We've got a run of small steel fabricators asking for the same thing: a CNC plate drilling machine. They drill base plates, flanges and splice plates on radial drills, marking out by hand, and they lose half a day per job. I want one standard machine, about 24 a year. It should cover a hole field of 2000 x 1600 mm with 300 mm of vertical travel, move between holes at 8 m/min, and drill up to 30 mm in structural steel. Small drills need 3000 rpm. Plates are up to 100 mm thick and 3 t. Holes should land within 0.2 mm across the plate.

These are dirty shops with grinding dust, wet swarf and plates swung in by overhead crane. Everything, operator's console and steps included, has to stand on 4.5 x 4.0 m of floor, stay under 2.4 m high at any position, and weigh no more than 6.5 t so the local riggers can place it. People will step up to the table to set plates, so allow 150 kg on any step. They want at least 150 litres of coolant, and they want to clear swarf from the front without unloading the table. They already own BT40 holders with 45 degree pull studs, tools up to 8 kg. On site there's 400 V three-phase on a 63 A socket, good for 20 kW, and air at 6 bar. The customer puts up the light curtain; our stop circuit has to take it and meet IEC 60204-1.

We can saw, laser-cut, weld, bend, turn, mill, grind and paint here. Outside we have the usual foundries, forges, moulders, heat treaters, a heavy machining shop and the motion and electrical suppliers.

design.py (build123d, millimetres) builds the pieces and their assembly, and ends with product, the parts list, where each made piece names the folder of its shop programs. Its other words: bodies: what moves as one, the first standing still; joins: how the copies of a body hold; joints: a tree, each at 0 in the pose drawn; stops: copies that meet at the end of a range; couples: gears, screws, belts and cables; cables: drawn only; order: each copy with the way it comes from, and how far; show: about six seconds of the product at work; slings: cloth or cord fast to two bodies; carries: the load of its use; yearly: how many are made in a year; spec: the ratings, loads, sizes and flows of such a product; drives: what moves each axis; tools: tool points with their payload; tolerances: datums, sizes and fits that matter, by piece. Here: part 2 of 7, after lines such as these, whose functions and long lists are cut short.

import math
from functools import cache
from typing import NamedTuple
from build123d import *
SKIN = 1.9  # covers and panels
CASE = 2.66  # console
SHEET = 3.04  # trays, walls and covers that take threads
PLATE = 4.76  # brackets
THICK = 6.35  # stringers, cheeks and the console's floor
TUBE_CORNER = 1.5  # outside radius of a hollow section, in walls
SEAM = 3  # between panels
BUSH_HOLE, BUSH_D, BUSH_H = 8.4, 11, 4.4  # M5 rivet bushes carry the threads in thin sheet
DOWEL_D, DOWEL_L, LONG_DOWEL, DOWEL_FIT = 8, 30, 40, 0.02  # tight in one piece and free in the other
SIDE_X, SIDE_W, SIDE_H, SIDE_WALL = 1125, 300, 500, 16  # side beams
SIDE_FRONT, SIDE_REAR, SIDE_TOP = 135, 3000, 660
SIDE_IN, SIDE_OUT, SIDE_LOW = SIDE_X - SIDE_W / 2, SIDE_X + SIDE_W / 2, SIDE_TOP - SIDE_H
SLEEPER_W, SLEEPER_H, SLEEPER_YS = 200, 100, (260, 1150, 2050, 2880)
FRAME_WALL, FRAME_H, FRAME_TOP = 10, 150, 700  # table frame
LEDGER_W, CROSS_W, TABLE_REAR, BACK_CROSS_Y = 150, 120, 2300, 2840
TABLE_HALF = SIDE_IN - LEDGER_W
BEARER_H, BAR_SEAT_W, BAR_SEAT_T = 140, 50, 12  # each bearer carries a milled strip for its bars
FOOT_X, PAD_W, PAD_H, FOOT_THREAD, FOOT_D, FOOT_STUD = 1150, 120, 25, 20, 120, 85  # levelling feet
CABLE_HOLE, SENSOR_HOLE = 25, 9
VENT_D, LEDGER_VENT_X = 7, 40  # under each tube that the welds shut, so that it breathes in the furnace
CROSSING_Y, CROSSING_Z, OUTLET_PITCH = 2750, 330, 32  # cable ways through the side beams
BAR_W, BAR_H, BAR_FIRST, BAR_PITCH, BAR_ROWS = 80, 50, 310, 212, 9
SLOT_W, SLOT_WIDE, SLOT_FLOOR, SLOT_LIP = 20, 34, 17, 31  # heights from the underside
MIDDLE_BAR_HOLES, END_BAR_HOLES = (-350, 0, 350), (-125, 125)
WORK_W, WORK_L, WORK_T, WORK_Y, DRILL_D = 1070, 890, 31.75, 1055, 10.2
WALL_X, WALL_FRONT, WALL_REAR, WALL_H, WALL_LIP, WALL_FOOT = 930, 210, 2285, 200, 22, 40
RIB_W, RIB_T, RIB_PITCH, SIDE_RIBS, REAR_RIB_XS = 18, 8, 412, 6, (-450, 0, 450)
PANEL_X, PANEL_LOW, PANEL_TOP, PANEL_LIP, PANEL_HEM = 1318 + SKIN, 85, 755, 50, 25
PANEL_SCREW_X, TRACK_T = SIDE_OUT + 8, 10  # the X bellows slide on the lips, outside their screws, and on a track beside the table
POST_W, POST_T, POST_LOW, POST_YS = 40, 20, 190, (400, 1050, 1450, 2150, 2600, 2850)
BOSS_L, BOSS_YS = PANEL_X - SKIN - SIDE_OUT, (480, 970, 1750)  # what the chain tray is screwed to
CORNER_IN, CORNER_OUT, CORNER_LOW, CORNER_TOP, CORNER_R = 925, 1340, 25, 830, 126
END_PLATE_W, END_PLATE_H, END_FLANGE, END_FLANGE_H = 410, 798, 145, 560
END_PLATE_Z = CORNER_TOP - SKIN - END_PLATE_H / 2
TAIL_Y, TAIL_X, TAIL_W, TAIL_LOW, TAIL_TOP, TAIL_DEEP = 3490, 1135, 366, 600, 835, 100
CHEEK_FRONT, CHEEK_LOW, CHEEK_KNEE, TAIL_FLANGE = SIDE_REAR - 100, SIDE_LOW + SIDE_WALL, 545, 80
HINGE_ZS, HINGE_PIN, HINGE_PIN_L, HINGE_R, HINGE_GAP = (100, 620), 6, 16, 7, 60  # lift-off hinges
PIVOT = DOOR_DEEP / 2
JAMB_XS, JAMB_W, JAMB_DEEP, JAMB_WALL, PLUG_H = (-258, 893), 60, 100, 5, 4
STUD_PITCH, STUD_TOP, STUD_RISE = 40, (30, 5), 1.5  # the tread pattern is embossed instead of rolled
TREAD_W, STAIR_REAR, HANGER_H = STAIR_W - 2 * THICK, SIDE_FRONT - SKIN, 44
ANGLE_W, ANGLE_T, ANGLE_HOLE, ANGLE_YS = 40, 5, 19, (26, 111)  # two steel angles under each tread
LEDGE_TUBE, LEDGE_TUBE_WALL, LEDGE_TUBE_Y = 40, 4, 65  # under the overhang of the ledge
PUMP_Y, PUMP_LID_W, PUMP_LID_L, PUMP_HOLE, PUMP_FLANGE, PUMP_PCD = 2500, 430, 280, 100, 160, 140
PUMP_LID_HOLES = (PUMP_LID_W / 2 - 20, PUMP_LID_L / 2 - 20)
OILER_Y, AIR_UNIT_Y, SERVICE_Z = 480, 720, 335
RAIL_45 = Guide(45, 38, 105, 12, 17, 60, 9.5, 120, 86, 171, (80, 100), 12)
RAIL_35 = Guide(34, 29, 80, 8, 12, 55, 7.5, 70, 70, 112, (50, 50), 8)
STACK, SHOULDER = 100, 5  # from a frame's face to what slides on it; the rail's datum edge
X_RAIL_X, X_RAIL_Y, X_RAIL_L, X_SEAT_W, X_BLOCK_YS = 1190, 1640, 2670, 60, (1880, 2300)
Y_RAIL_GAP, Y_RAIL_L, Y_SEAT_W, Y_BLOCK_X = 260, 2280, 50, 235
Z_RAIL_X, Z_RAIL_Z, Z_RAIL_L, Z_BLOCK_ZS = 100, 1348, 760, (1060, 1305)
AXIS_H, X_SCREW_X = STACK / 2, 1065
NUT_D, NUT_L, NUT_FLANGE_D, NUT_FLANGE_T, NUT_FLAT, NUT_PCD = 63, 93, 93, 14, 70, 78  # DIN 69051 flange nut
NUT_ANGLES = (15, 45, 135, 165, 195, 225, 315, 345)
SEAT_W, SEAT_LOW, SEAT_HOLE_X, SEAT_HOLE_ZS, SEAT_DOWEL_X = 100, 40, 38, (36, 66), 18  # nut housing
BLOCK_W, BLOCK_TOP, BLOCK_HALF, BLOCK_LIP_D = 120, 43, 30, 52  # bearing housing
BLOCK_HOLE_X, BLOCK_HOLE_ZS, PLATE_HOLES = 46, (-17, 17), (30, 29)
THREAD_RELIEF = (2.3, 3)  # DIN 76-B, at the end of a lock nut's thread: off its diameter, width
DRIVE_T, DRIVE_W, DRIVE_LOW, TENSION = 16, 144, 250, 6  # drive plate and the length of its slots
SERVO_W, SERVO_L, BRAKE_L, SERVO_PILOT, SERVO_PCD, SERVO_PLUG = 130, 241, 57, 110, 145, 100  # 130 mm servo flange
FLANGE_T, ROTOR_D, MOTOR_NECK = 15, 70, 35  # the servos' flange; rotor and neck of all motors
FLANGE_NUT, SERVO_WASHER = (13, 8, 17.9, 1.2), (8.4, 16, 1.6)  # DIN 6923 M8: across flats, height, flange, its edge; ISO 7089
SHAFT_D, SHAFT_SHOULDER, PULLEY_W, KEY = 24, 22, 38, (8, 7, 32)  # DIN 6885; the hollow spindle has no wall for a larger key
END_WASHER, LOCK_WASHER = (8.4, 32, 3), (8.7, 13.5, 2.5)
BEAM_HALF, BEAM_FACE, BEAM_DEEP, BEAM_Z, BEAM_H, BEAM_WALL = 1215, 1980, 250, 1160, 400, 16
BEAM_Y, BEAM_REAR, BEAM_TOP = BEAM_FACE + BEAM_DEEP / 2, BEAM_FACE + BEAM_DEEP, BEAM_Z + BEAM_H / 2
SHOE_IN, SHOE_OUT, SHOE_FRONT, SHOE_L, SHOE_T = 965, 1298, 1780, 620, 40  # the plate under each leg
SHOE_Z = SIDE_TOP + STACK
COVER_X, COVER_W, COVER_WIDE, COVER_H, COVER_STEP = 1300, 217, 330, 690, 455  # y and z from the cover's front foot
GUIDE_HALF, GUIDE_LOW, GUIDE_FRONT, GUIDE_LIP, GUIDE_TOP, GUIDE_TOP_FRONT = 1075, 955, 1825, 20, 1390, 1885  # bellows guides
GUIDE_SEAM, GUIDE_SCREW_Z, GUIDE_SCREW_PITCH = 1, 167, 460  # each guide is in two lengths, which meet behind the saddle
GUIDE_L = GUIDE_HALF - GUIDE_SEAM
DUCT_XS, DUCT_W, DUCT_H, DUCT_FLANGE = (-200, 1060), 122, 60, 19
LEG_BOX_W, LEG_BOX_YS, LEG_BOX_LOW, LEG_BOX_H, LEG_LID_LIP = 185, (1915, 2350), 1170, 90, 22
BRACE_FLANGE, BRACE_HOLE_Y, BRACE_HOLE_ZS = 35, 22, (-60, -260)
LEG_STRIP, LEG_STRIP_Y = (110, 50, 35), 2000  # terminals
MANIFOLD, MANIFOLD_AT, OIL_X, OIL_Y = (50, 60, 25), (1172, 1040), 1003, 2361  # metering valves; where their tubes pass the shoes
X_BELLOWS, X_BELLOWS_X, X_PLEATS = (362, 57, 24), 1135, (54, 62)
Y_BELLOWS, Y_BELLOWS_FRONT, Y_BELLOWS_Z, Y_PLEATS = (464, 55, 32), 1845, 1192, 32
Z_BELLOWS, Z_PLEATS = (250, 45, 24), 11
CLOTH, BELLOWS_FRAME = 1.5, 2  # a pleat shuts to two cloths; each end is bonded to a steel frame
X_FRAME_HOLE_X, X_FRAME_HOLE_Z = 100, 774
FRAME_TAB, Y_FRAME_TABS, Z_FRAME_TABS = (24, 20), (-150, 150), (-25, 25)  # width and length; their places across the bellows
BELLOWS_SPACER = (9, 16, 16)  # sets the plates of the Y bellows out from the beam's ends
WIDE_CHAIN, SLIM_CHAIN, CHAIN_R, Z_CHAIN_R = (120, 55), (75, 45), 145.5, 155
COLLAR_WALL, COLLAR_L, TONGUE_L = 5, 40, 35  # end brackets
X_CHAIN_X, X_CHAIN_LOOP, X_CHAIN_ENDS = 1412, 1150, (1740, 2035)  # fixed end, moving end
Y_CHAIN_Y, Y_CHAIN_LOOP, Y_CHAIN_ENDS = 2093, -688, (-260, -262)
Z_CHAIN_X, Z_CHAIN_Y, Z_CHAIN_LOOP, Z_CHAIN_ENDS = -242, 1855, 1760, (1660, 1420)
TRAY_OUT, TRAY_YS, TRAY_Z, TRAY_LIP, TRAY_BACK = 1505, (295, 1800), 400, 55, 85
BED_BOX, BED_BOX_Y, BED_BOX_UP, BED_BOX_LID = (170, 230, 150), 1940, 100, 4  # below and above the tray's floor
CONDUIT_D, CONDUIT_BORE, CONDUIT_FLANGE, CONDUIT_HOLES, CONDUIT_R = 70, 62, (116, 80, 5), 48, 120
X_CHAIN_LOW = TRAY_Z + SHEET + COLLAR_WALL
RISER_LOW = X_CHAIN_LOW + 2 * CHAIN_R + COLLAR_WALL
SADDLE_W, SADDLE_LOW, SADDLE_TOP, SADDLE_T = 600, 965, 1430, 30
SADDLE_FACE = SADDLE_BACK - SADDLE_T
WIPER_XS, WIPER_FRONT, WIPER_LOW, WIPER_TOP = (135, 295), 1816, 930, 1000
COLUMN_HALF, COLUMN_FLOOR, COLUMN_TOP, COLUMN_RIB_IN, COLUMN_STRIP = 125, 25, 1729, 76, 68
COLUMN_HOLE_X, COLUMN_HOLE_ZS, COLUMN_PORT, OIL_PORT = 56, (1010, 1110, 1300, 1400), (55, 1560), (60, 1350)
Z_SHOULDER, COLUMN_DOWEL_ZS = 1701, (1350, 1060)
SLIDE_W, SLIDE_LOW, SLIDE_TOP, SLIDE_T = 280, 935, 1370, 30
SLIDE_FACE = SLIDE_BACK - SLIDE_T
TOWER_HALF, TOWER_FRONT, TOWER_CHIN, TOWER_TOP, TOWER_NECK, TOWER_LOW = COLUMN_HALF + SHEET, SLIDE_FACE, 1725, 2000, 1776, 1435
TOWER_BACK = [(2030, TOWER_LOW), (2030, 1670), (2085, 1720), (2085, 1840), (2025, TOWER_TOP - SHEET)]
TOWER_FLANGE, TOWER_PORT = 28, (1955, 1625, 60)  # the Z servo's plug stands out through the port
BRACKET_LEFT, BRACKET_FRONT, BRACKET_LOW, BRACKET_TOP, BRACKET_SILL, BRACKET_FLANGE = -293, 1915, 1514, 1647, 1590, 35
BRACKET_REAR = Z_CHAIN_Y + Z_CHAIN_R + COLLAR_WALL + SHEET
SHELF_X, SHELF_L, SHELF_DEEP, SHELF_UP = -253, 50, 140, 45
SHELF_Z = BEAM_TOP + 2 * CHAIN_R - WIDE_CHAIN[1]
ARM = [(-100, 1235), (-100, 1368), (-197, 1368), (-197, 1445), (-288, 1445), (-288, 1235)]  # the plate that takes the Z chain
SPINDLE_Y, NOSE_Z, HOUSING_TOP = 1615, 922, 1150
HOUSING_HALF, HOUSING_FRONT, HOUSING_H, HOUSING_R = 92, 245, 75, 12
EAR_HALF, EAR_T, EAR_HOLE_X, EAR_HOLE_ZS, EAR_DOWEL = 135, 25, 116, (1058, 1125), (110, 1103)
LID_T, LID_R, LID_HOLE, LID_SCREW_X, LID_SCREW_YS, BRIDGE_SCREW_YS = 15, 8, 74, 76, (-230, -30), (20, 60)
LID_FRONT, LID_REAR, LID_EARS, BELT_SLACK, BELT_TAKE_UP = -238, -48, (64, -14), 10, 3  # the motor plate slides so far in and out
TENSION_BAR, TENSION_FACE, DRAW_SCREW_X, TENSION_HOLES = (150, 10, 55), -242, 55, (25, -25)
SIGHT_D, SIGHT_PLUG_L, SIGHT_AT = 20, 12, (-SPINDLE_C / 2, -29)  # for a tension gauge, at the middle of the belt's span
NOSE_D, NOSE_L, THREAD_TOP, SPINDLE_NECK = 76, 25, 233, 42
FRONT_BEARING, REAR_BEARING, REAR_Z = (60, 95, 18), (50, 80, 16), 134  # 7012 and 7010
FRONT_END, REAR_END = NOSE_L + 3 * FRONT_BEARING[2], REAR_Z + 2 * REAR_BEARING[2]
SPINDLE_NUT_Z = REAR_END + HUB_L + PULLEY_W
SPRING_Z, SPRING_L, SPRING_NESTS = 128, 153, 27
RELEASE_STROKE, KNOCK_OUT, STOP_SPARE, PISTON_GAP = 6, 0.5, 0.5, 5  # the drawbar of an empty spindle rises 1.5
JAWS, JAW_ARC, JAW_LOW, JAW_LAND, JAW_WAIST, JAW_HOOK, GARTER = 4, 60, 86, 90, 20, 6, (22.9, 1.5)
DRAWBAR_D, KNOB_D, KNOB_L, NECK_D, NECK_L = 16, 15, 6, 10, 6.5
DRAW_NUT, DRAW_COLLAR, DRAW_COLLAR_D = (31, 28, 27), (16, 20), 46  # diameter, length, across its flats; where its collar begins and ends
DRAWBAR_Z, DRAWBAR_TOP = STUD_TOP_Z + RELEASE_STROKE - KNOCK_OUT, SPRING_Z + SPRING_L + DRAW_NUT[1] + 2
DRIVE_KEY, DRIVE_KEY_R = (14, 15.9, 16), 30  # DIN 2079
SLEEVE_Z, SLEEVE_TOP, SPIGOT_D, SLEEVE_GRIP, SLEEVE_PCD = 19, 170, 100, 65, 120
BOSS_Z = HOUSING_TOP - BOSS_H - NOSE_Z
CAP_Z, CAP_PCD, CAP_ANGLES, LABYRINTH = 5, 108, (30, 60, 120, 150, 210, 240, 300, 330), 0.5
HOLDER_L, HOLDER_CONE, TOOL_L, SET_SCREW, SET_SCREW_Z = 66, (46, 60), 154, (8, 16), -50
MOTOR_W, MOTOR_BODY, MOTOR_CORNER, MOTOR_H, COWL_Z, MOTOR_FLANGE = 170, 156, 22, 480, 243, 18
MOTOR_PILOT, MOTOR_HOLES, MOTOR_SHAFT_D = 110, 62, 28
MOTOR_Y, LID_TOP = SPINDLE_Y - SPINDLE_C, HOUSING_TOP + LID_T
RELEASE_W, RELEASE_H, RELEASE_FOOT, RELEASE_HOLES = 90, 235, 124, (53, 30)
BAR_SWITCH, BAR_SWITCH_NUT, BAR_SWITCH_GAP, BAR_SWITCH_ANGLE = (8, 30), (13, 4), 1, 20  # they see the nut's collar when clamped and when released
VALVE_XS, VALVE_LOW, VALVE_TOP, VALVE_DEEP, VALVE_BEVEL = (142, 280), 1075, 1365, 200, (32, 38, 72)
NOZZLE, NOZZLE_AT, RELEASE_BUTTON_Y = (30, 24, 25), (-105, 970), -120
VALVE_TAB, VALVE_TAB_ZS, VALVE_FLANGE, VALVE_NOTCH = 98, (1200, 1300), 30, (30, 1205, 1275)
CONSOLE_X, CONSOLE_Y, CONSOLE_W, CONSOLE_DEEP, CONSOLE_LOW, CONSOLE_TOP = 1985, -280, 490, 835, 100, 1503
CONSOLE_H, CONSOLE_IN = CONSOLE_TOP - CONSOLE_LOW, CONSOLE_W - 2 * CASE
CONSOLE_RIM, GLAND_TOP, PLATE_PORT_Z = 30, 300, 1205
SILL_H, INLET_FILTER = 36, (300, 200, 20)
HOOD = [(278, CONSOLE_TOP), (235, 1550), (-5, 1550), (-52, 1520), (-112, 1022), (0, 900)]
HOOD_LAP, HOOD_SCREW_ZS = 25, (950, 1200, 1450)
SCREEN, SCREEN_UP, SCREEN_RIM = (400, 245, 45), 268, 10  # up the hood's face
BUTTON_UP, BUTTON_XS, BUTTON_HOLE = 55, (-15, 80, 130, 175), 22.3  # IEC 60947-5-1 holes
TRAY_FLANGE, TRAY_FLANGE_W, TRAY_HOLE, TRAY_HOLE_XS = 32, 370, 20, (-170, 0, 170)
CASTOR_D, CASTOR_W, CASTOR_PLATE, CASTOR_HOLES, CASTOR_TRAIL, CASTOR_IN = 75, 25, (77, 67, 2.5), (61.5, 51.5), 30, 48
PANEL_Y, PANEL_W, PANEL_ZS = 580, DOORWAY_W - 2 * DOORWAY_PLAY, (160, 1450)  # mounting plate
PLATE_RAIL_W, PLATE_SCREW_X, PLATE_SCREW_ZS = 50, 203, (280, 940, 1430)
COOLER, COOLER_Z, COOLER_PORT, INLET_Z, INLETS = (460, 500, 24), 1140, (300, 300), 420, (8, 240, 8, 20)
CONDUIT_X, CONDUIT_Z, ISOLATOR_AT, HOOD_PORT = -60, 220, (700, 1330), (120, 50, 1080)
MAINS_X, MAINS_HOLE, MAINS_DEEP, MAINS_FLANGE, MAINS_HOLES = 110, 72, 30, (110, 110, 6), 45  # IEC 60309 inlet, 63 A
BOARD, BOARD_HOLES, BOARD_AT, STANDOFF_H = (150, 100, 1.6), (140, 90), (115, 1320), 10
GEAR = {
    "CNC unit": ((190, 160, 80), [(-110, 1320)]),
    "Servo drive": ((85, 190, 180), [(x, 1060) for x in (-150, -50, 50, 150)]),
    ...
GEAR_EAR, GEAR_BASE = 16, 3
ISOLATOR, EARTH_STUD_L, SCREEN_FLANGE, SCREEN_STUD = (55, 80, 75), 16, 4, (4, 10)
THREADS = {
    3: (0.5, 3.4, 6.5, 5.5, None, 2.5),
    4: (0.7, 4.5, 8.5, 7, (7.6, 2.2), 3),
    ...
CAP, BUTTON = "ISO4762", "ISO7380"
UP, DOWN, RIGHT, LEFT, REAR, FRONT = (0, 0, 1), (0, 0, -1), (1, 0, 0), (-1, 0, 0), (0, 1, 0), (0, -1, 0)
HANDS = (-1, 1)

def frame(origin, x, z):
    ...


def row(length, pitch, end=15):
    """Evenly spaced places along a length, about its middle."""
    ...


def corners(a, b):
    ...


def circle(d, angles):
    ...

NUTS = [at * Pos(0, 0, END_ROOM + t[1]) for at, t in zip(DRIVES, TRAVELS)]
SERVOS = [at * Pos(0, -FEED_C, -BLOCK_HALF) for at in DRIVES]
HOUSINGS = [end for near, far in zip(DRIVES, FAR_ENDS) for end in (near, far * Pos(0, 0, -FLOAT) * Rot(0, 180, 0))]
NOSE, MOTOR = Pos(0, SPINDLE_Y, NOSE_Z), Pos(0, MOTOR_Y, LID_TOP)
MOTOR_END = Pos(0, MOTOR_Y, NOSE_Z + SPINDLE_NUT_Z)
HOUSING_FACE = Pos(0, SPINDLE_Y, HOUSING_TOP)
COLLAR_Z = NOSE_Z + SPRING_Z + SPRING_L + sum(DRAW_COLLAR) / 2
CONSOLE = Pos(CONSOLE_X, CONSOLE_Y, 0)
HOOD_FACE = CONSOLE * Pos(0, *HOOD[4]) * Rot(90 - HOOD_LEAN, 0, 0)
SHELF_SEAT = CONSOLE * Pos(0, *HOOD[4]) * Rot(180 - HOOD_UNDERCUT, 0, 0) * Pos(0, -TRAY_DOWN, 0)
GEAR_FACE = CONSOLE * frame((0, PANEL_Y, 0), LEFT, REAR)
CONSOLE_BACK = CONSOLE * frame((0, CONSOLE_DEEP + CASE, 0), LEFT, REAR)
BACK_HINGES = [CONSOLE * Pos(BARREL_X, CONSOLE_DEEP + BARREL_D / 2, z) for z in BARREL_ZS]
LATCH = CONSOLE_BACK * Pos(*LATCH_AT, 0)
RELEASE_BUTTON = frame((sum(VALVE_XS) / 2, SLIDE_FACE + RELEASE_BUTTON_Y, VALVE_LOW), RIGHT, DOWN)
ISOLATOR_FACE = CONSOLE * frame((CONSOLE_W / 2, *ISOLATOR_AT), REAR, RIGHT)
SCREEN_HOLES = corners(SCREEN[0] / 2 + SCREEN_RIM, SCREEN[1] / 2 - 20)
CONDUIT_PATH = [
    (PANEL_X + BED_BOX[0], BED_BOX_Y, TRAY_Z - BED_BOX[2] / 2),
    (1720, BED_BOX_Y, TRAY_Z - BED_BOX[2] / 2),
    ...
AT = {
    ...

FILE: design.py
    "Sleeved cable chain X": [frame((X_CHAIN_X, X_CHAIN_LOOP, X_CHAIN_LOW + CHAIN_R), REAR, UP)],
    "Sleeved cable chain Y": [Pos(Y_CHAIN_LOOP, Y_CHAIN_Y, BEAM_TOP + COLLAR_WALL + CHAIN_R)],
    "Sleeved cable chain Z": [frame((Z_CHAIN_X, Z_CHAIN_Y, Z_CHAIN_LOOP), DOWN, FRONT)],
    "Wide chain end": [
        frame((X_CHAIN_X, X_CHAIN_ENDS[0], TRAY_Z + SHEET), REAR, UP),
        frame((X_CHAIN_X, X_CHAIN_ENDS[1], RISER_LOW), REAR, DOWN),
        Pos(Y_CHAIN_ENDS[0], Y_CHAIN_Y, BEAM_TOP),
        Pos(Y_CHAIN_ENDS[1], Y_CHAIN_Y, SHELF_Z),
    ],
    "Slim chain end": [frame((Z_CHAIN_X, BRACKET_REAR - SHEET, Z_CHAIN_ENDS[0]), DOWN, FRONT), frame((Z_CHAIN_X, SLIDE_FACE, Z_CHAIN_ENDS[1]), DOWN, REAR)],
    "Chain tray": [Pos(PANEL_X, TRAY_YS[0], TRAY_Z)],
    "Bed junction box": [Pos(PANEL_X + BED_BOX[0] / 2, BED_BOX_Y, TRAY_Z)],
    "Junction box lid": [Pos(PANEL_X + BED_BOX[0] / 2, BED_BOX_Y, TRAY_Z + BED_BOX_UP)],
    "Cable seal": [frame((X_CHAIN_X, BED_BOX_Y - BED_BOX[1] / 2, X_CHAIN_LOW + WIDE_CHAIN[1] / 2), RIGHT, FRONT)],
    "Floor conduit": [Pos(*CONDUIT_PATH[0])],
    # saddle and tower
    "Saddle": [frame((0, SADDLE_FACE, (SADDLE_LOW + SADDLE_TOP) / 2), LEFT, REAR)],
    "Saddle wiper": [Pos(s * sum(WIPER_XS) / 2, SADDLE_FACE, WIPER_TOP) for s in HANDS],
    "Z column": [frame((0, SADDLE_FACE, (SADDLE_LOW + COLUMN_TOP) / 2), UP, FRONT)],
    "Tower cover": [Pos(0, TOWER_FRONT, TOWER_CHIN)],
    "Tower cheek": [Pos(0, TOWER_FRONT, TOWER_CHIN)],
    "Tower back": [Pos(0, *TOWER_BACK[0])],
    "Tower cap": [Pos(0, TOWER_FRONT, TOWER_TOP)],
    "Chain bracket": [Pos(BRACKET_LEFT, BRACKET_FRONT, BRACKET_LOW)],
    "Chain shelf": [Pos(SHELF_X, BRACKET_REAR, SHELF_Z)],
    "Tower grommet": [frame((-COLUMN_HALF, *TOWER_PORT[:2]), REAR, RIGHT)],
    # head
    "Z slide": [frame((0, SLIDE_FACE, (SLIDE_LOW + SLIDE_TOP) / 2), UP, REAR)],
    "Chain arm": [Pos(ARM[0][0], SLIDE_FACE, ARM[0][1])],
    "Spindle housing": [HOUSING_FACE],
    "Motor plate": [HOUSING_FACE],
    "Cylinder plate": [HOUSING_FACE],
    "Tension bar": [HOUSING_FACE * frame((0, TENSION_FACE, LID_T - TENSION_BAR[2] / 2), RIGHT, FRONT)],
    "Sight plug": [HOUSING_FACE * frame((2 - HOUSING_HALF, *SIGHT_AT), FRONT, LEFT)],
    "Spindle shaft": [NOSE],
    "Spindle sleeve": [NOSE],
    "Nose cap": [NOSE],
    "Bearing spacer": [NOSE * Pos(0, 0, FRONT_END)],
    **{f"Front bearing {ring}": [NOSE * Pos(0, 0, NOSE_L + k * FRONT_BEARING[2]) for k in range(3)] for ring in ("inner", "outer")},
    **{f"Rear bearing {ring}": [NOSE * Pos(0, 0, REAR_Z + k * REAR_BEARING[2]) for k in range(2)] for ring in ("inner", "outer")},
    "Spindle pulley": [NOSE * Pos(0, 0, SPINDLE_NUT_Z)],
    "Spindle lock nut": [NOSE * Pos(0, 0, SPINDLE_NUT_Z)],
    "Drive key": [NOSE * Rot(0, 0, turn) * Pos(DRIVE_KEY_R, 0, 0) for turn in (0, 180)],
    "Drawbar": [NOSE * Pos(0, 0, DRAWBAR_Z)],
    "Disc spring stack": [NOSE * Pos(0, 0, SPRING_Z)],
    "Drawbar nut": [NOSE * Pos(0, 0, SPRING_Z + SPRING_L)],
    "Gripper jaw": [NOSE * Rot(0, 0, k * 360 / JAWS - JAW_ARC / 2) for k in range(JAWS)],
    "Garter spring": [NOSE * Pos(0, 0, DRAWBAR_Z + KNOB_L + JAW_HOOK / 2)],
    "Tool holder": [NOSE],
    "Twist drill": [NOSE * Pos(0, 0, -TOOL_L)],
    "Drill set screw": [NOSE * frame((0, DRILL_D / 2 + SET_SCREW[1], SET_SCREW_Z), RIGHT, REAR)],
    "Spindle motor case": [MOTOR],
    "Spindle motor shaft": [MOTOR],
    "Motor pulley": [MOTOR_END],
    "Spindle belt": [NOSE * Pos(0, 0, SPINDLE_NUT_Z - PULLEY_W / 2)],
    "Release cylinder": [Pos(0, SPINDLE_Y, LID_TOP)],
    "Drawbar switch": [Pos(0, SPINDLE_Y, COLLAR_Z - k * RELEASE_STROKE) * Rot(0, 0, s * BAR_SWITCH_ANGLE) * frame((DRAW_COLLAR_D / 2 + BAR_SWITCH_GAP, 0, 0), REAR, RIGHT) for k, s in enumerate(HANDS)],
    "Valve plate": [Pos(VALVE_XS[0], SLIDE_FACE, VALVE_LOW)],
    "Valve cover": [Pos(VALVE_XS[0], SLIDE_FACE, VALVE_LOW)],
    "Valve cover cheek": [Pos(x, SLIDE_FACE, VALVE_LOW) for x in (VALVE_XS[0], VALVE_XS[1] - SKIN)],
    "Release button": [RELEASE_BUTTON],
    "Coolant nozzle": [frame((NOZZLE_AT[0], SLIDE_FACE, NOZZLE_AT[1]), RIGHT, FRONT)],
    "Release valve": [frame((sum(VALVE_XS) / 2, SLIDE_FACE - SHEET, sum(VALVE_TAB_ZS) / 2), RIGHT, FRONT)],
    # console
    "Console floor": [CONSOLE * Pos(0, 0, CONSOLE_LOW)],
    "Console left side": [CONSOLE * Pos(-CONSOLE_W / 2, 0, CONSOLE_LOW)],
    "Console right side": [CONSOLE * Pos(CONSOLE_W / 2, 0, CONSOLE_LOW)],
    "Console front": [CONSOLE * Pos(0, 0, CONSOLE_LOW)],
    "Console sill": [CONSOLE * Pos(0, CONSOLE_DEEP, CONSOLE_TOP - SILL_H)],
    "Gland plate lip": [CONSOLE * Pos(0, CONSOLE_DEEP, GLAND_TOP + (SEAM - SILL_H) / 2)],
    "Plate rail": [GEAR_FACE * Pos(-s * CONSOLE_IN / 2, PANEL_ZS[0], -SHEET - THICK / 2) * Rot(0, 90 - 90 * s, 0) for s in HANDS],

    **{f"Back hinge {half}": BACK_HINGES for half in ("pin", "socket")},
    **{f"Latch {piece}": [LATCH] for piece in ("housing", "cam")},
    "Latch nut": [LATCH * Pos(0, 0, -CASE)],
    "Console back": [CONSOLE_BACK * Pos(0, GLAND_TOP + SEAM, -CASE)],
    "Gland plate": [CONSOLE_BACK * Pos(0, CONSOLE_LOW, -CASE)],
    "Mounting plate": [GEAR_FACE * Pos(0, PANEL_ZS[0], 0)],
    "Hood": [CONSOLE * Pos(0, *HOOD[-1])],
    "Hood cheek": [CONSOLE * Pos(s * (CONSOLE_W + SKIN) / 2, *HOOD[-1]) for s in HANDS],
    "Console shelf": [Pos(SHELF_SEAT.position)],
    "Screen": [HOOD_FACE * Pos(0, SCREEN_UP, 0)],
    **{name: [HOOD_FACE * Pos(x, BUTTON_UP, 0)] for name, x in zip(("Emergency stop", "Key switch", "Start button", "Stop button"), BUTTON_XS)},
    "Screen stud": [HOOD_FACE * frame((x, SCREEN_UP + y, -CASE), RIGHT, DOWN) for x, y in SCREEN_HOLES],
    "Screen nut": [HOOD_FACE * frame((x, SCREEN_UP + y, -CASE - SCREEN_FLANGE), RIGHT, DOWN) for x, y in SCREEN_HOLES],
    "Hood grommet": [CONSOLE * frame((0, SHEET, HOOD_PORT[2]), LEFT, REAR), GEAR_FACE * Pos(0, PLATE_PORT_Z, 0)],
    "Isolator handle": [ISOLATOR_FACE],
    "Isolator": [ISOLATOR_FACE * Pos(0, 0, -CASE)],
    "Button nut": [*[HOOD_FACE * Pos(x, BUTTON_UP, -CASE) for x in BUTTON_XS], RELEASE_BUTTON * Pos(0, 0, -SKIN)],
    **{name: [GEAR_FACE * Pos(x, z, 0) for x, z in places] for name, (_, places) in GEAR.items()},
    "Board standoff": [GEAR_FACE * Pos(BOARD_AT[0] + u, BOARD_AT[1] + v, 0) for u, v in corners(BOARD_HOLES[0] / 2, BOARD_HOLES[1] / 2)],
    "Interface board": [GEAR_FACE * Pos(*BOARD_AT, STANDOFF_H)],
    "Filter fan": [CONSOLE_BACK * Pos(0, COOLER_Z, 0)],
    "Inlet filter": [CONSOLE_BACK * Pos(0, INLET_Z, 0)],
    "Mains inlet": [CONSOLE_BACK * Pos(MAINS_X, CONDUIT_Z, 0)],
    **{f"Castor {piece}": [CONSOLE * Pos(s * (CONSOLE_W / 2 - CASTOR_IN), y, CONSOLE_LOW) * Rot(0, 0, 90) for s in HANDS for y in (CASTOR_IN, CONSOLE_DEEP - CASTOR_IN)] for piece in ("fork", "wheel")},
}

# each piece of metal that carries something electric has an earth stud of its own
EARTHED = {
    "Mounting plate": GEAR_FACE * Pos(195, 215, 0),
    "Gland plate": CONSOLE_BACK * frame((-170, CONDUIT_Z, -CASE), RIGHT, DOWN),
    "Console back": CONSOLE_BACK * frame((-170, 560, -CASE), RIGHT, DOWN),
    "Hood": HOOD_FACE * frame((-150, BUTTON_UP, -CASE), RIGHT, DOWN),
    "Right side beam": frame((SIDE_IN, CROSSING_Y - OUTLET_PITCH, CROSSING_Z + 90), REAR, LEFT),
    "Gantry beam": frame((MANIFOLD_AT[0] + 20, BEAM_REAR, BEAM_Z + 140), LEFT, REAR),
    "Console right side": CONSOLE * frame((CONSOLE_IN / 2, PANEL_Y + 80, CONSOLE_LOW + 50), REAR, LEFT),
}
AT["Earth stud"] = list(EARTHED.values())


# ================================================================ screws
class Screws(NamedTuple):
    """A set of like screws. grip: what they pass before their thread begins; sink: how deep their heads lie in a counterbore."""

    standard: str
    d: int
    length: int
    grip: float
    at: list
    sink: float = 0


def heads(way, points, on=None):
    """Where heads bear, and the way they face: in the product, or on each of the copies or frames given."""
    frames = AT[on] if isinstance(on, str) else on or [Pos()]
    return [at * Location(Plane(point, z_dir=way)) for at in frames for point in points]


def rail_screws(name, guide, length, screw_length):
    grip = guide.height - guide.sink
    return Screws(CAP, guide.screw, screw_length, grip, heads(UP, [(x, 0, grip) for x in row(length, guide.pitch)], name), guide.sink)


def block_screws(name, guide, plate, screw_length, sunk=True):
    grip = plate - (guide.thread + 1) * sunk
    return Screws(CAP, guide.thread, screw_length, grip, heads(UP, [(x, y, guide.stack + grip) for x, y in corners(guide.holes[0] / 2, guide.holes[1] / 2)], name), plate - grip)


def nut_housing_screws(housings, plate, screw_length, sunk=True):
    grip = plate - 11 * sunk
    return Screws(CAP, 10, screw_length, grip, heads(REAR, [(s * SEAT_HOLE_X, AXIS_H + grip, z) for s in HANDS for z in SEAT_HOLE_ZS], housings), plate - grip)


def gear_holes(size):
    return [(0, s * (size[1] + GEAR_EAR) / 2, GEAR_BASE) for s in HANDS]


SERVICE = (150, 200, 120)  # lubricator and air unit
VALVE = (50, 90, 45)
Y_FRAME_FACE = Y_BELLOWS_FRONT + Y_BELLOWS[1] - SADDLE_FACE
SCREWS = {
    "Bar screw": Screws(CAP, 10, 16, 6, heads(UP, [(x, 0, 6) for x in MIDDLE_BAR_HOLES], "Middle bar") + heads(UP, [(x, 0, 6) for x in END_BAR_HOLES], "End bar"), SLOT_FLOOR - 6),
    "Side wall screw": Screws(BUTTON, 6, 12, SHEET, heads(UP, [(s * (WALL_X - WALL_FOOT + 10), (WALL_FRONT + WALL_REAR) / 2 + y, FRAME_TOP + SHEET) for s in HANDS for y in row(1800, RIB_PITCH)])),
    "Rear wall screw": Screws(BUTTON, 6, 12, SHEET, heads(UP, [(x, WALL_REAR - WALL_FOOT + 10, FRAME_TOP + SHEET) for x in row(1500, 450)])),
    "Ledge screw": Screws(BUTTON, 6, 12, SHEET, heads(UP, [(x, 185, FRAME_TOP + SHEET) for x in (-888, -288, -226, 334, 894)])),
    "Deck screw": Screws(BUTTON, 6, 12, SKIN, heads(UP, [(x, BACK_CROSS_Y, FRAME_TOP + SKIN) for x in row(1900, 600)])),
    "Panel screw": Screws(BUTTON, 6, 12, SKIN, heads(UP, [(s * PANEL_SCREW_X, y, PANEL_TOP) for s in HANDS for y in POST_YS])),
    "Corner screw": Screws(BUTTON, 5, 8, SKIN, heads(RIGHT, [(SKIN, 55, -230), (SKIN, 120, 0), (SKIN, 55, 230)], "End plate")),
    "Tail cap screw": Screws(BUTTON, 5, 8, SKIN, [at for s in HANDS for at in heads((s, 0, 0), [(s * (TAIL_W / 2 + SKIN), 50, z) for z in (-70, 70)], "Tail plate")]),
    "Catch screw": Screws(CAP, 5, 16, 8, heads(FRONT, [(s * 15, -8, 0) for s in HANDS], "Door catch"), 16),
    "Tread screw": Screws(BUTTON, 5, 8, SHEET, heads(DOWN, [(ANGLE_HOLE, s * (TREAD_W / 2 - ANGLE_HOLE), -SHEET) for s in HANDS], "Tread bearer")),
    "Stair screw": Screws(CAP, 8, 20, THICK + SKIN, heads(FRONT, [(x, -THICK, 0) for x in (-200, 0, 200)], "Stair hanger")),
    "Pump lid screw": Screws(BUTTON, 5, 10, PLATE, heads(UP, [(x, y, PLATE) for x, y in corners(*PUMP_LID_HOLES)], "Pump lid")),
    "Pump screw": Screws(CAP, 5, 16, 10, heads(UP, [(x, y, 10) for x, y in circle(PUMP_PCD, range(45, 360, 90))], "Coolant pump")),
    "Service screw": Screws(CAP, 5, 12, GEAR_BASE, heads(UP, gear_holes(SERVICE), AT["Lubricator"] + AT["Air unit"])),
    "X rail screw": rail_screws("X rail", RAIL_45, X_RAIL_L, 40),
    "Y rail screw": rail_screws("Y rail", RAIL_35, Y_RAIL_L, 30),
    "Z rail screw": rail_screws("Z rail", RAIL_35, Z_RAIL_L, 30),
    "X block screw": block_screws("X block", RAIL_45, SHOE_T, 55, sunk=False),
    "Y block screw": block_screws("Y block", RAIL_35, SADDLE_T, 30),
    "Z block screw": block_screws("Z block", RAIL_35, SLIDE_T, 30),
    "X nut housing screw": nut_housing_screws(AT["Nut housing"][:2], SHOE_T, 55, sunk=False),
    "Nut housing screw": nut_housing_screws(AT["Nut housing"][2:], SADDLE_T, 35),
    "Ball nut screw": Screws(CAP, 8, 25, NUT_FLANGE_T, heads(DOWN, [(x, y, 0) for x, y in circle(NUT_PCD, NUT_ANGLES)], NUTS)),
    "Housing screw": Screws(CAP, 10, 100, AXIS_H + BLOCK_TOP - 11, heads(REAR, [(s * BLOCK_HOLE_X, BLOCK_TOP - 11, z) for s in HANDS for z in BLOCK_HOLE_ZS], HOUSINGS), 11),
    "Drive plate screw": Screws(CAP, 8, 20, DRIVE_T - 9, heads(DOWN, [(x, y, 9) for x, y in corners(*PLATE_HOLES)], "Drive plate"), 9),
    "Servo screw": Screws(CAP, 8, 45, SERVO_WASHER[2] + DRIVE_T + FLANGE_T, heads(DOWN, [(x, y, -DRIVE_T - SERVO_WASHER[2]) for x, y in circle(SERVO_PCD, range(45, 360, 90))], SERVOS)),
    "Pulley screw": Screws(CAP, 8, 20, END_WASHER[2] + LOCK_WASHER[2] + 1, heads(DOWN, [(0, 0, 0)], "Lock washer")),
    "Switch screw": Screws(CAP, 3, 10, 4.5, heads(REAR, [(0, 4.5, s * 10) for s in HANDS], "Limit switch"), 3.5),
    "Bellows plate screw": Screws(CAP, 8, 35, BELLOWS_SPACER[2] + SHEET, heads(UP, [(0, 0, BELLOWS_SPACER[2] + SHEET)], "Bellows spacer")),
    "X frame screw": Screws(BUTTON, 5, 8, BELLOWS_FRAME, heads(UP, [(s * X_FRAME_HOLE_X, X_FRAME_HOLE_Z - SHOE_Z, BELLOWS_FRAME) for s in HANDS], "X bellows frame")),
    "Y frame screw": Screws(BUTTON, 5, 10, BELLOWS_FRAME, heads(REAR, [(x, Y_FRAME_FACE + BELLOWS_FRAME, -FRAME_TAB[1] / 2) for x in Y_FRAME_TABS], "Y bellows frame")),
    "Z frame screw": Screws(BUTTON, 5, 10, BELLOWS_FRAME, heads(REAR, [(x, Z_BELLOWS[1] + BELLOWS_FRAME, -FRAME_TAB[1] / 2) for x in Z_FRAME_TABS], "Z bellows frame")),
    "Guide screw": Screws(BUTTON, 6, 12, SKIN, heads(FRONT, [(middle + x, BEAM_FACE - SKIN, BEAM_Z + z) for middle, z in corners(GUIDE_HALF / 2, GUIDE_SCREW_Z) for x in row(GUIDE_L, GUIDE_SCREW_PITCH)])),
    "Duct screw": Screws(BUTTON, 5, 10, SKIN, heads(UP, [(x, s * (DUCT_W / 2 + 12), SKIN) for x in (60, 630, 1200) for s in HANDS], "Cable duct")),
    "Cover screw": Screws(BUTTON, 6, 12, SHEET, heads(RIGHT, [(SHEET, 0, 0)], "Cover stay")),
    "Manifold screw": Screws(CAP, 5, 12, GEAR_BASE, heads(UP, gear_holes(MANIFOLD), "Oil manifold")),
    "Leg box screw": Screws(CAP, 5, 10, SHEET, heads(RIGHT, [(COVER_X + SHEET, y, LEG_BOX_LOW + 65) for y in (1950, 2070, 2225)])),
    "Brace screw": Screws(BUTTON, 5, 10, SHEET, heads(RIGHT, [(SHEET, BRACE_HOLE_Y, z) for z in BRACE_HOLE_ZS], "Leg box brace")),
    "Terminal screw": Screws(CAP, 5, 10, GEAR_BASE, heads(UP, gear_holes(LEG_STRIP), "Leg terminals")),
    "Leg lid screw": Screws(BUTTON, 5, 8, SKIN, [at for s, y in zip(HANDS, LEG_BOX_YS) for at in heads((0, s, 0), [(COVER_X + LEG_BOX_W / 2, y + s * SKIN, LEG_BOX_LOW + LEG_BOX_H - 12)])]),
    "Wide chain screw": Screws(CAP, 5, 10, COLLAR_WALL, heads(UP, [(COLLAR_L / 2 + 20, s * (WIDE_CHAIN[0] / 2 - 15), COLLAR_WALL) for s in HANDS], "Wide chain end")),
    "Slim chain screw": Screws(CAP, 5, 10, COLLAR_WALL, heads(UP, [(COLLAR_L / 2 + 20, s * (SLIM_CHAIN[0] / 2 - 15), COLLAR_WALL) for s in HANDS], "Slim chain end")),
    "Chain tray screw": Screws(CAP, 8, 20, SHEET + SKIN, heads(RIGHT, [(BOSS_L + SKIN + SHEET, 0, 0)], AT["Tray boss"][: len(BOSS_YS)])),
    "Junction box screw": Screws(CAP, 8, 20, SHEET + SKIN, heads(RIGHT, [(BOSS_L + SKIN + SHEET, 0, 0)], AT["Tray boss"][len(BOSS_YS) :])),
    "Junction lid screw": Screws(BUTTON, 5, 10, BED_BOX_LID, heads(UP, [(x, y, BED_BOX_LID) for x, y in corners(BED_BOX[0] / 2 - 22, BED_BOX[1] / 2 - 10)], "Junction box lid")),
    "Conduit screw": Screws(CAP, 5, 10, CONDUIT_FLANGE[2], heads(UP, [(s * CONDUIT_HOLES, 0, CONDUIT_FLANGE[2]) for s in HANDS], [frame(CONDUIT_PATH[0], REAR, RIGHT), frame(CONDUIT_PATH[-1], LEFT, REAR)])),
    "Wiper screw": Screws(BUTTON, 5, 10, SKIN, heads(FRONT, [(s * 60, -SKIN, -12) for s in HANDS], "Saddle wiper")),
    "Column screw": Screws(CAP, 12, 40, 12, heads(FRONT, [(s * COLUMN_HOLE_X, SADDLE_FACE - 12, z) for s in HANDS for z in COLUMN_HOLE_ZS]), COLUMN_FLOOR - 12),
    "Tower screw": Screws(BUTTON, 6, 12, SHEET, [at for s in HANDS for at in heads((s, 0, 0), [(s * TOWER_HALF, SADDLE_FACE - 14, z) for z in (1470, 1670)])]),
    "Tower cap screw": Screws(BUTTON, 5, 10, SHEET, [at for s in HANDS for at in heads((s, 0, 0), [(s * TOWER_HALF, y, TOWER_TOP - 22) for y in (1760, 1970)])]),
    "Chain bracket screw": Screws(BUTTON, 5, 10, SHEET, heads(LEFT, [(-TOWER_HALF - SHEET, BRACKET_FRONT - 22, z) for z in (BRACKET_LOW + 20, BRACKET_TOP - 20)])),
    "Chain arm screw": Screws(CAP, 6, 16, PLATE, heads(FRONT, [(-112, SLIDE_FACE - PLATE, z) for z in (1250, 1354)])),
    "Spindle housing screw": Screws(CAP, 12, 45, EAR_T, heads(FRONT, [(s * EAR_HOLE_X, SLIDE_FACE - EAR_T, z) for s in HANDS for z in EAR_HOLE_ZS])),
    "Sleeve screw": Screws(CAP, 8, 80, SLEEVE_GRIP, heads(DOWN, [(x, y, BOSS_Z - SLEEVE_GRIP) for x, y in circle(SLEEVE_PCD, range(45, 360, 90))], [NOSE]), BOSS_Z - SLEEVE_GRIP - CAP_Z),
    "Nose cap screw": Screws(CAP, 5, 16, SLEEVE_Z - CAP_Z - 5.5, heads(DOWN, [(x, y, CAP_Z + 5.5) for x, y in circle(CAP_PCD, CAP_ANGLES)], [NOSE]), 5.5),
    "Drive key screw": Screws(CAP, 4, 16, DRIVE_KEY[2] - 5, heads(DOWN, [(0, 0, 5 - DRIVE_KEY[2] / 2)], "Drive key"), 5),
    "Motor screw": Screws(CAP, 8, 35, LID_T - 9 + MOTOR_FLANGE, heads(DOWN, [(x, y, 9 - LID_T) for x, y in corners(MOTOR_HOLES, MOTOR_HOLES)], [MOTOR]), 9),
    "Motor plate screw": Screws(CAP, 8, 30, LID_T, heads(UP, [(s * LID_SCREW_X, y, LID_T) for s in HANDS for y in LID_SCREW_YS], "Motor plate")),
    "Cylinder plate screw": Screws(CAP, 8, 30, LID_T, heads(UP, [(s * LID_SCREW_X, y, LID_T) for s in HANDS for y in BRIDGE_SCREW_YS], "Cylinder plate")),
    "Tension bar screw": Screws(BUTTON, 8, 25, TENSION_BAR[1], heads(FRONT, [(s * TENSION_HOLES[0], TENSION_FACE - TENSION_BAR[1], TENSION_HOLES[1]) for s in HANDS], [HOUSING_FACE])),
    "Draw screw": Screws(CAP, 8, 35, TENSION_BAR[1] + LID_FRONT - TENSION_FACE, heads(FRONT, [(s * DRAW_SCREW_X, TENSION_FACE - TENSION_BAR[1], LID_T / 2) for s in HANDS], [HOUSING_FACE])),
    "Release screw": Screws(CAP, 8, 25, 12, heads(UP, [(x, y, 12) for x, y in corners(*RELEASE_HOLES)], "Release cylinder")),
    "Valve plate screw": Screws(CAP, 6, 16, SHEET, heads(FRONT, [(112, SLIDE_FACE - SHEET, z) for z in (VALVE_TAB_ZS[0] + 12, VALVE_TAB_ZS[1] - 45)])),
    "Nozzle screw": Screws(CAP, 5, 12, GEAR_BASE, heads(UP, gear_holes(NOZZLE), "Coolant nozzle")),
    "Valve screw": Screws(CAP, 5, 10, GEAR_BASE, heads(UP, gear_holes(VALVE), "Release valve")),
    "Valve cover screw": Screws(BUTTON, 5, 8, SKIN, [at for way, z in ((DOWN, VALVE_LOW), (UP, VALVE_TOP)) for at in heads(way, [(x, SLIDE_FACE - 20, z) for x in (VALVE_XS[0] + 30, VALVE_XS[1] - 30)])]),
    "Castor screw": Screws(BUTTON, 6, 10, CASTOR_PLATE[2], heads(DOWN, [(x, y, -CASTOR_PLATE[2]) for x, y in corners(CASTOR_HOLES[0] / 2, CASTOR_HOLES[1] / 2)], "Castor fork")),
    "Mounting plate screw": Screws(CAP, 6, 16, SHEET, heads(UP, [(-s * PLATE_SCREW_X, z, 0) for s in HANDS for z in PLATE_SCREW_ZS], [GEAR_FACE])),
    "Gland plate screw": Screws(BUTTON, 5, 10, CASE, heads(UP, [(s * (CONSOLE_W / 2 - 20), z, 0) for s in HANDS[::-1] for z in (140, 270)], [CONSOLE_BACK])),
    "Fan screw": Screws(CAP, 5, 12, 6, heads(UP, [(x, y, 6) for x, y in corners(COOLER[0] / 2 - 45, COOLER[1] / 2 - 20)], "Filter fan"), COOLER[2] - 6),
    "Filter screw": Screws(CAP, 5, 12, 6, heads(UP, [(x, y, 6) for x, y in corners(INLET_FILTER[0] / 2 - 12, INLET_FILTER[1] / 2 - 20)], "Inlet filter"), INLET_FILTER[2] - 6),
    "Inlet screw": Screws(CAP, 5, 12, MAINS_FLANGE[2], heads(UP, [(x, y, MAINS_FLANGE[2]) for x, y in corners(MAINS_HOLES, MAINS_HOLES)], "Mains inlet")),
    "Hood screw": Screws(BUTTON, 5, 8, SKIN, [at for s in HANDS for at in heads((s, 0, 0), [(s * (CONSOLE_W / 2 + SKIN), HOOD_LAP - 11, z) for z in HOOD_SCREW_ZS], [CONSOLE])]),
    "Shelf screw": Screws(BUTTON, 5, 8, SKIN, heads(UP, [(x, -TRAY_HOLE, SKIN) for x in TRAY_HOLE_XS], [SHELF_SEAT])),
    "Switchgear screw": Screws(CAP, 5, 10, GEAR_BASE, [at for name, (size, _) in GEAR.items() for at in heads(UP, gear_holes(size), name)]),
    "Board screw": Screws(CAP, 3, 6, BOARD[2], heads(UP, [(0, 0, STANDOFF_H + BOARD[2])], "Board standoff")),
}


def mouths(*names, part=(0, 1)):
    """Where the screws of these sets, or of the k-th of so many shares of each, enter their thread."""
    k, of = part
    return [at * Pos(0, 0, -screws.grip) for screws in map(SCREWS.get, names) for at in screws.at[k * len(screws.at) // of : (k + 1) * len(screws.at) // of]]


# the motors are bolted through their flanges; the nuts' teeth bite there, so a servo is slackened and tightened from the pulley's side alone
AT |= {f"{which} nut": [at * Rot(180, 0, 0) for at in mouths(f"{which} screw")] for which in ("Servo", "Motor")}
AT["Servo washer"] = [at * Pos(0, 0, -SERVO_WASHER[2]) for at in SCREWS["Servo screw"].at]

# the bushes for each thickness of sheet, and the pieces that they sit in
BUSHES = {
    "Rivet bush": {
        "Door ledge": mouths("Catch screw"),
        "Chain tray": mouths("Wide chain screw", part=(0, 4)),
        "Cable riser": mouths("Wide chain screw", part=(1, 4)),
        "Right cover side": mouths("Leg box screw", "Brace screw"),
        "Leg box": mouths("Leg lid screw", "Terminal screw"),
        "Tower cover": mouths("Chain bracket screw") + mouths("Z frame screw", part=(0, 2)),
        "Tower cap": mouths("Tower cap screw"),
        "Chain bracket": mouths("Slim chain screw", part=(0, 2)),
        "Valve plate": mouths("Valve screw", "Valve cover screw"),
        "Mounting plate": mouths("Switchgear screw"),
    },
    "Console bush": {
        **{f"Console {side} side": mouths("Gland plate screw", "Hood screw", part=(k, 2)) for k, side in enumerate(("left", "right"))},
        "Console back": mouths("Fan screw", "Filter screw"),
        "Gland plate": mouths("Inlet screw") + mouths("Conduit screw", part=(1, 2)),
        "Hood": mouths("Shelf screw"),
    },
}
BUSH_WALLS = {"Rivet bush": SHEET, "Console bush": CASE}
AT |= {bush: [at for places in hosts.values() for at in places] for bush, hosts in BUSHES.items()}

# dowels take the thrust; each is given on its joint face, looking out of the piece that it is tight in
HOUSING_DOWELS = heads(REAR, [(s * BLOCK_HOLE_X, -AXIS_H, sum(BLOCK_HOLE_ZS) / 2) for s in HANDS], HOUSINGS)
NUT_DOWELS = heads(REAR, [(s * SEAT_DOWEL_X, AXIS_H, sum(SEAT_HOLE_ZS) / 2) for s in HANDS], NUTS)
EAR_DOWELS = heads(FRONT, [(s * EAR_DOWEL[0], SLIDE_FACE, EAR_DOWEL[1]) for s in HANDS])
COLUMN_DOWELS = heads(FRONT, [(s * COLUMN_HOLE_X, SADDLE_FACE, z) for s, z in zip(HANDS, COLUMN_DOWEL_ZS)])
AT |= {name: [at * Pos(0, 0, -DOWEL_L / 2) for at in faces] for name, faces in (("Housing dowel", HOUSING_DOWELS), ("Nut dowel", NUT_DOWELS), ("Ear dowel", EAR_DOWELS), ("Column dowel", COLUMN_DOWELS))}

# ================================================================ features that many pieces share
CUT = Mode.SUBTRACT
LOW = (Align.CENTER, Align.CENTER, Align.MIN)


def brick(x, y, z, mode=Mode.ADD):
    """A block between two values on each axis."""
    with Locations((min(x), min(y), min(z))):
        Box(max(x) - min(x), max(y) - min(y), max(z) - min(z), align=Align.MIN, mode=mode)


def disc(d, z0, z1, mode=Mode.ADD):
    with Locations((0, 0, min(z0, z1))):
        Cylinder(d / 2, abs(z1 - z0), align=LOW, mode=mode)


def about(size):
    return -size / 2, size / 2


def outline(points, radii=()):
    """A polygon; radii: (corner, radius) for those of its corners that are round."""
    with BuildSketch() as sketch:
        Polygon(*points, align=None)
        for corner, radius in radii:
            fillet(sketch.vertices().sort_by_distance((*corner, 0))[0], radius)
    return sketch.sketch


def rounded(w, h, r, at=(0, 0)):
    with BuildSketch() as sketch:
        with Locations(at):
            if 2 * r >= min(w, h):
                Circle(w / 2) if w == h else SlotOverall(max(w, h), min(w, h), rotation=90 * (h > w))
            else:
                RectangleRounded(w, h, r)
    return sketch.sketch


def hollow(w, h, wall):
    """A hot-finished hollow section to EN 10210, but for its inside corners, which are rounder as rolled"""
    with BuildSketch() as sketch:
        RectangleRounded(w, h, TUBE_CORNER * wall)
        RectangleRounded(w - 2 * wall, h - 2 * wall, (TUBE_CORNER - 1) * wall, mode=CUT)
    return sketch.sketch


def inset(points, t):
    """The line that runs t to the left of one through the points."""
    ways = [(Vector(*b) - Vector(*a)).normalized() for a, b in zip(points, points[1:])]
    lefts = [Vector(-w.Y, w.X) for w in (ways[0], *ways, ways[-1])]
    shifts = [(a + b) * (t / (1 + a.dot(b))) for a, b in zip(lefts, lefts[1:])]
    return [(p[0] + s.X, p[1] + s.Y) for p, s in zip(points, shifts)]


def bent(points, t, radii=None):
    """The section of a bent sheet that lies to the left of the points; the inside radii are one thickness unless given."""
    other, round_ones = inset(points, t), []
    for k, radius in enumerate(radii or [t] * (len(points) - 2), 1):
        turns_left = (Vector(*points[k]) - Vector(*points[k - 1])).cross(Vector(*points[k + 1]) - Vector(*points[k])).Z > 0
        round_ones += [(points[k], radius + t * turns_left), (other[k], radius + t * (not turns_left))]
    return outline([*points, *other[::-1]], round_ones)


def pushed(sketch, axis, start, end, mode=Mode.ADD):
    """Extrudes a sketch, drawn in the other two coordinates, along "x", "y" or "z"."""
    plane, way = {"x": (Plane.YZ.offset(start), RIGHT), "y": (Plane.XZ.offset(-start), REAR), "z": (Plane.XY.offset(start), UP)}[axis]
    extrude(plane * sketch, amount=end - start, dir=way, mode=mode)


def turned(*corners_, mode=Mode.ADD, arc=360):
    """Revolves corners given as (diameter, z) about z."""
    revolve(Plane.XZ * outline([(d / 2, z) for d, z in corners_]), Axis.Z, arc, mode=mode)


def pan(w, l, h, t):
    """A sheet with four edges folded up from z = 0 and open corners."""
    for axis, size, span in (("y", w, l), ("x", l, w)):
        pushed(bent([(-size / 2, h), (-size / 2, 0), (size / 2, 0), (size / 2, h)], t), axis, *about(span - 4 * t - 1))


def seen_from(piece, places):
    """Those of the places that lie at the piece being built, in its own coordinates."""
    back, box = AT[piece][0].inverse(), BuildPart._get_context().part.bounding_box()
    near = [back * at for at in places]
    return [at for at in near if all(lo - 100 < v < hi + 100 for v, lo, hi in zip(at.position, box.min, box.max))]


def clearance(piece, *names):
    """Clearance holes to ISO 273, and counterbores, for these sets of screws."""
    for screws in (SCREWS[name] for name in names):
        _, hole, bore, *_ = THREADS[screws.d]
        with Locations(*seen_from(piece, screws.at)):
            disc(hole, -screws.grip - 0.5, 0.5, CUT)
            if screws.sink:
                disc(bore, 0, screws.sink + 1, CUT)


def blind_thread(d, deep):
    """A tapped hole from z = 0 down, with the tap drill's run-out and point."""
    pitch = THREADS[d][0]
    core, floor = round(d - pitch + 0.01, 1), -deep - 2 * pitch
    with BuildPart() as hole:
        turned((0, 0), (d, 0), (d, -deep), (core, -deep), (core, floor), (0, floor - 0.3 * core))
    return hole.part


def tapped(piece, *names, wall=None):
    """Tapped holes for these sets of screws: through a wall that thick, or blind."""
    for screws in (SCREWS[name] for name in names):
        with Locations(*[at * Pos(0, 0, -screws.grip) for at in seen_from(piece, screws.at)]):
            if wall:
                disc(screws.d, -wall - 0.5, 0.5, CUT)
            else:
                add(blind_thread(screws.d, math.ceil(screws.length - screws.grip + 2 * THREADS[screws.d][0])), mode=CUT)


def ports(piece, d, wall, places):
    """Plain holes through a wall, inward from each place."""
    with Locations(*seen_from(piece, places)):
        disc(d, -wall - 0.5, 0.5, CUT)


def bush_holes(piece):
    for bush, hosts in BUSHES.items():
        if piece in hosts:
            ports(piece, BUSH_HOLE, BUSH_WALLS[bush], hosts[piece])


def dowel_holes(piece, faces, tight, wall=None):
    """Reamed holes on the tight or the free side of these joint faces: through a wall that thick, or blind."""
    d, deep = DOWEL_D + DOWEL_FIT * (-1 if tight else 1), DOWEL_L / 2 + 1
    places = [at * Rot(0 if tight else 180, 0, 0) for at in faces]
    if wall:
        return ports(piece, d, wall, places)
    with BuildPart(mode=Mode.PRIVATE) as hole:
        turned((0, 0), (d, 0), (d, -deep), (0, -deep - 0.3 * d))
    with Locations(*seen_from(piece, places)):
        add(hole.part, mode=CUT)


def tread_places(xs, ys, skip=()):
    """The studs of a tread plate, turned left and right in turn, clear of its screws."""
    return [(x, y, 45 if (i + j) % 2 else -45) for i, x in enumerate(xs) for j, y in enumerate(ys) if all(math.dist((x, y), at) > STUD_PITCH / 2 + 5 for at in skip)]

def tread_pattern(places):
    with BuildPart() as stud:
        with BuildSketch():
            Rectangle(STUD_TOP[0] + 2 * STUD_RISE, STUD_TOP[1] + 2 * STUD_RISE)
        extrude(amount=STUD_RISE, taper=45)
    for z, mode in ((SHEET, Mode.ADD), (0, CUT)):
        with Locations(*[Pos(x, y, z) * Rot(0, 0, turn) for x, y, turn in places]):
            add(stud.part, mode=mode)


def thread_relief(d, z):
    """The groove below z in which a lock nut's thread runs out."""
    root, low = d - THREAD_RELIEF[0], z - THREAD_RELIEF[1]
    turned((root, low), (d, low), (d, z), (root, z), mode=CUT)


def keyway(d, z):
    """A DIN 6885 keyway in the +y side of a shaft."""
    pushed(rounded(KEY[0], KEY[2], KEY[0] / 2, (0, z)), "y", d / 2 - 4, d / 2 + 1, CUT)


# ================================================================ bed
def sensor_ports(first):
    """Under each limit switch of a pair, the hole for its lead."""
    return heads(REAR, [(0, 0, 0)], AT["Limit switch"][first : first + 2])


def vent_holes(height, wall, xs=(0,)):
    """Holes through the underside of a lying tube, at the middle of its length."""
    with Locations(*[(x, 0, -height / 2) for x in xs]):
        disc(VENT_D, 0, wall, CUT)


def side_beam(name, hand):
    with BuildPart() as beam:
        pushed(hollow(SIDE_W, SIDE_H, SIDE_WALL), "y", 0, SIDE_REAR - SIDE_FRONT)
        tapped(name, "Housing screw", wall=SIDE_WALL)
        dowel_holes(name, HOUSING_DOWELS, tight=True, wall=SIDE_WALL)
        ports(name, CABLE_HOLE, SIDE_WALL, heads((-hand, 0, 0), [(hand * SIDE_IN, CROSSING_Y - k * OUTLET_PITCH, CROSSING_Z) for k in range(2 + hand)]))
        if hand > 0:
            tapped(name, "Switch screw", "Service screw", wall=SIDE_WALL)
            ports(name, SENSOR_HOLE, SIDE_WALL, sensor_ports(0))
            ports(name, CABLE_HOLE, SIDE_WALL, heads(LEFT, [(SIDE_IN, AIR_UNIT_Y + 150, CROSSING_Z)]))
            ports(name, CABLE_HOLE, SIDE_WALL, heads(RIGHT, [(SIDE_OUT, BED_BOX_Y + y, CROSSING_Z) for y in row(200, OUTLET_PITCH)]))
    return beam.part


def make_left_side_beam():
    return side_beam("Left side beam", -1)


def make_right_side_beam():
    return side_beam("Right side beam", 1)


def make_sleeper():
    with BuildPart() as sleeper:
        pushed(hollow(SLEEPER_W, SLEEPER_H, FRAME_WALL), "x", -SIDE_OUT, SIDE_OUT)
        ports("Sleeper", FOOT_THREAD + 2, FRAME_WALL, heads(DOWN, [(0, 0, PAD_H)], "Foot pad"))
    return sleeper.part


def make_foot_pad():
    with BuildPart() as pad:
        Box(PAD_W, PAD_W, PAD_H, align=LOW)
        disc(FOOT_THREAD, 0, PAD_H, CUT)
    return pad.part


def cross_member(name, *screws):
    with BuildPart() as member:
        pushed(hollow(CROSS_W, FRAME_H, FRAME_WALL), "x", -SIDE_IN, SIDE_IN)
        tapped(name, *screws, wall=FRAME_WALL)
    return member.part


def make_front_cross_member():
    return cross_member("Front cross member", "Ledge screw", "Stair screw")


def make_table_cross_member():
    return cross_member("Table cross member", "Rear wall screw")


def make_back_cross_member():
    return cross_member("Back cross member", "Deck screw")


def make_ledger():
    with BuildPart() as ledger:
        pushed(hollow(LEDGER_W, FRAME_H, FRAME_WALL), "y", *about(TABLE_REAR - SIDE_FRONT - 2 * CROSS_W))
        tapped("Ledger", "Side wall screw", wall=FRAME_WALL)
        vent_holes(FRAME_H, FRAME_WALL, [s * LEDGER_VENT_X for s in HANDS])  # the chip slope covers the inner one
    return ledger.part


def make_bearer():
    with BuildPart() as bearer:
        pushed(hollow(BAR_W, BEARER_H, FRAME_WALL), "x", -TABLE_HALF, TABLE_HALF)
        tapped("Bearer", "Bar screw", wall=BAR_SEAT_T + FRAME_WALL)
        vent_holes(BEARER_H, FRAME_WALL)
    return bearer.part


def make_bar_seat():
    """All nine are milled to one plane, in the set-up of the rail seats, once the bed is welded and stress-relieved."""
    with BuildPart() as seat:
        Box(2 * TABLE_HALF, BAR_SEAT_W, BAR_SEAT_T, align=LOW)
        tapped("Bar seat", "Bar screw", wall=BAR_SEAT_T)
    return seat.part


def make_bellows_track():
    """Carries the inner edge of the X bellows, and keeps the chips of the table out from under it."""
    with BuildPart() as track:
        brick(about(TRACK_T), (0, TAIL_Y - SIDE_FRONT), (0, PANEL_TOP - FRAME_TOP))
    return track.part


def rail_seat(name, guide, width, length, *screws):
    """A bar whose top is milled to a seat with a shoulder along its -y side, on the portal mill, once its frame is welded and stress-relieved."""
    seat = STACK - guide.stack
    with BuildPart() as bar:
        Box(length, width, seat + SHOULDER, align=LOW)
        brick(about(length), (-guide.width / 2, width / 2), (seat, seat + SHOULDER), CUT)
        tapped(name, *screws)
    return bar.part


def make_x_rail_seat():
    return rail_seat("X rail seat", RAIL_45, X_SEAT_W, X_RAIL_L + 10, "X rail screw")


def make_panel_post():
    with BuildPart() as post:
        Box(POST_W, POST_T, PANEL_TOP - SKIN - POST_LOW, align=LOW)
        tapped("Panel post", "Panel screw")
    return post.part


def make_tray_boss():
    with BuildPart() as boss:
        brick((0, BOSS_L), about(POST_W), about(POST_W))
        tapped("Tray boss", "Chain tray screw")
    return boss.part


def make_end_plate():
    with BuildPart() as plate:
        pushed(bent([(-END_PLATE_W, -PLATE), (0, -PLATE), (0, END_FLANGE)], PLATE), "z", *about(END_FLANGE_H))
        brick((-END_PLATE_W, -2 * PLATE - 1), (-PLATE, 0), about(END_PLATE_H))
        tapped("End plate", "Corner screw", wall=PLATE)
        with Locations(*heads(REAR, [(X_BELLOWS_X + x - CORNER_OUT + SKIN, 0, z) for x, z in corners(X_FRAME_HOLE_X, X_FRAME_HOLE_Z - END_PLATE_Z)])):
            disc(SCREWS["X frame screw"].d, -PLATE, 0, CUT)  # at both ends, since the plate is turned over for the other side
    return plate.part


def make_tail_cheek():
    length, height = TAIL_Y - CHEEK_FRONT, FRAME_TOP - CHEEK_LOW
    with BuildPart() as cheek:
        pushed(outline([(0, 0), (SIDE_REAR - CHEEK_FRONT, 0), (length, CHEEK_KNEE - CHEEK_LOW), (length, height), (0, height)]), "x", *about(THICK))
    return cheek.part


def make_tail_belly():
    """Its lip closes the belt's room up to the tail cap."""
    length, rise, start = TAIL_Y - SIDE_REAR, CHEEK_KNEE - CHEEK_LOW, 1.5 * SHEET
    with BuildPart() as belly:
        pushed(bent([(start, start * rise / length), (length, rise), (length, TAIL_LOW - CHEEK_LOW)], SHEET), "x", *about(SIDE_W))
    return belly.part


def make_tail_plate():
    half = TAIL_W / 2
    with BuildPart() as plate:
        pushed(bent([(-half, TAIL_FLANGE), (-half, 0), (half, 0), (half, TAIL_FLANGE)], PLATE), "z", *about(TAIL_TOP - TAIL_LOW - 2 * SKIN - 1))
        tapped("Tail plate", "Tail cap screw", "X frame screw", wall=PLATE)
    return plate.part


def make_door_jamb():
    with BuildPart() as jamb:
        pushed(hollow(JAMB_W, JAMB_DEEP, JAMB_WALL), "z", 0, FRAME_TOP - PLUG_H - CORNER_LOW)
    return jamb.part


def make_ledge_bearer():
    with BuildPart() as bearer:
        pushed(hollow(LEDGE_TUBE, LEDGE_TUBE, LEDGE_TUBE_WALL), "x", *about(JAMB_XS[1] - JAMB_XS[0] - JAMB_W))
        vent_holes(LEDGE_TUBE, LEDGE_TUBE_WALL)
    return bearer.part


def make_hinge_lug():
    with BuildPart() as lug:
        disc(2 * HINGE_R, 0, THICK)
        brick(about(2 * HINGE_R), (0, SIDE_FRONT - JAMB_DEEP - PIVOT), (0, THICK))
        disc(HINGE_PIN - DOWEL_FIT, 0, THICK, CUT)
    return lug.part
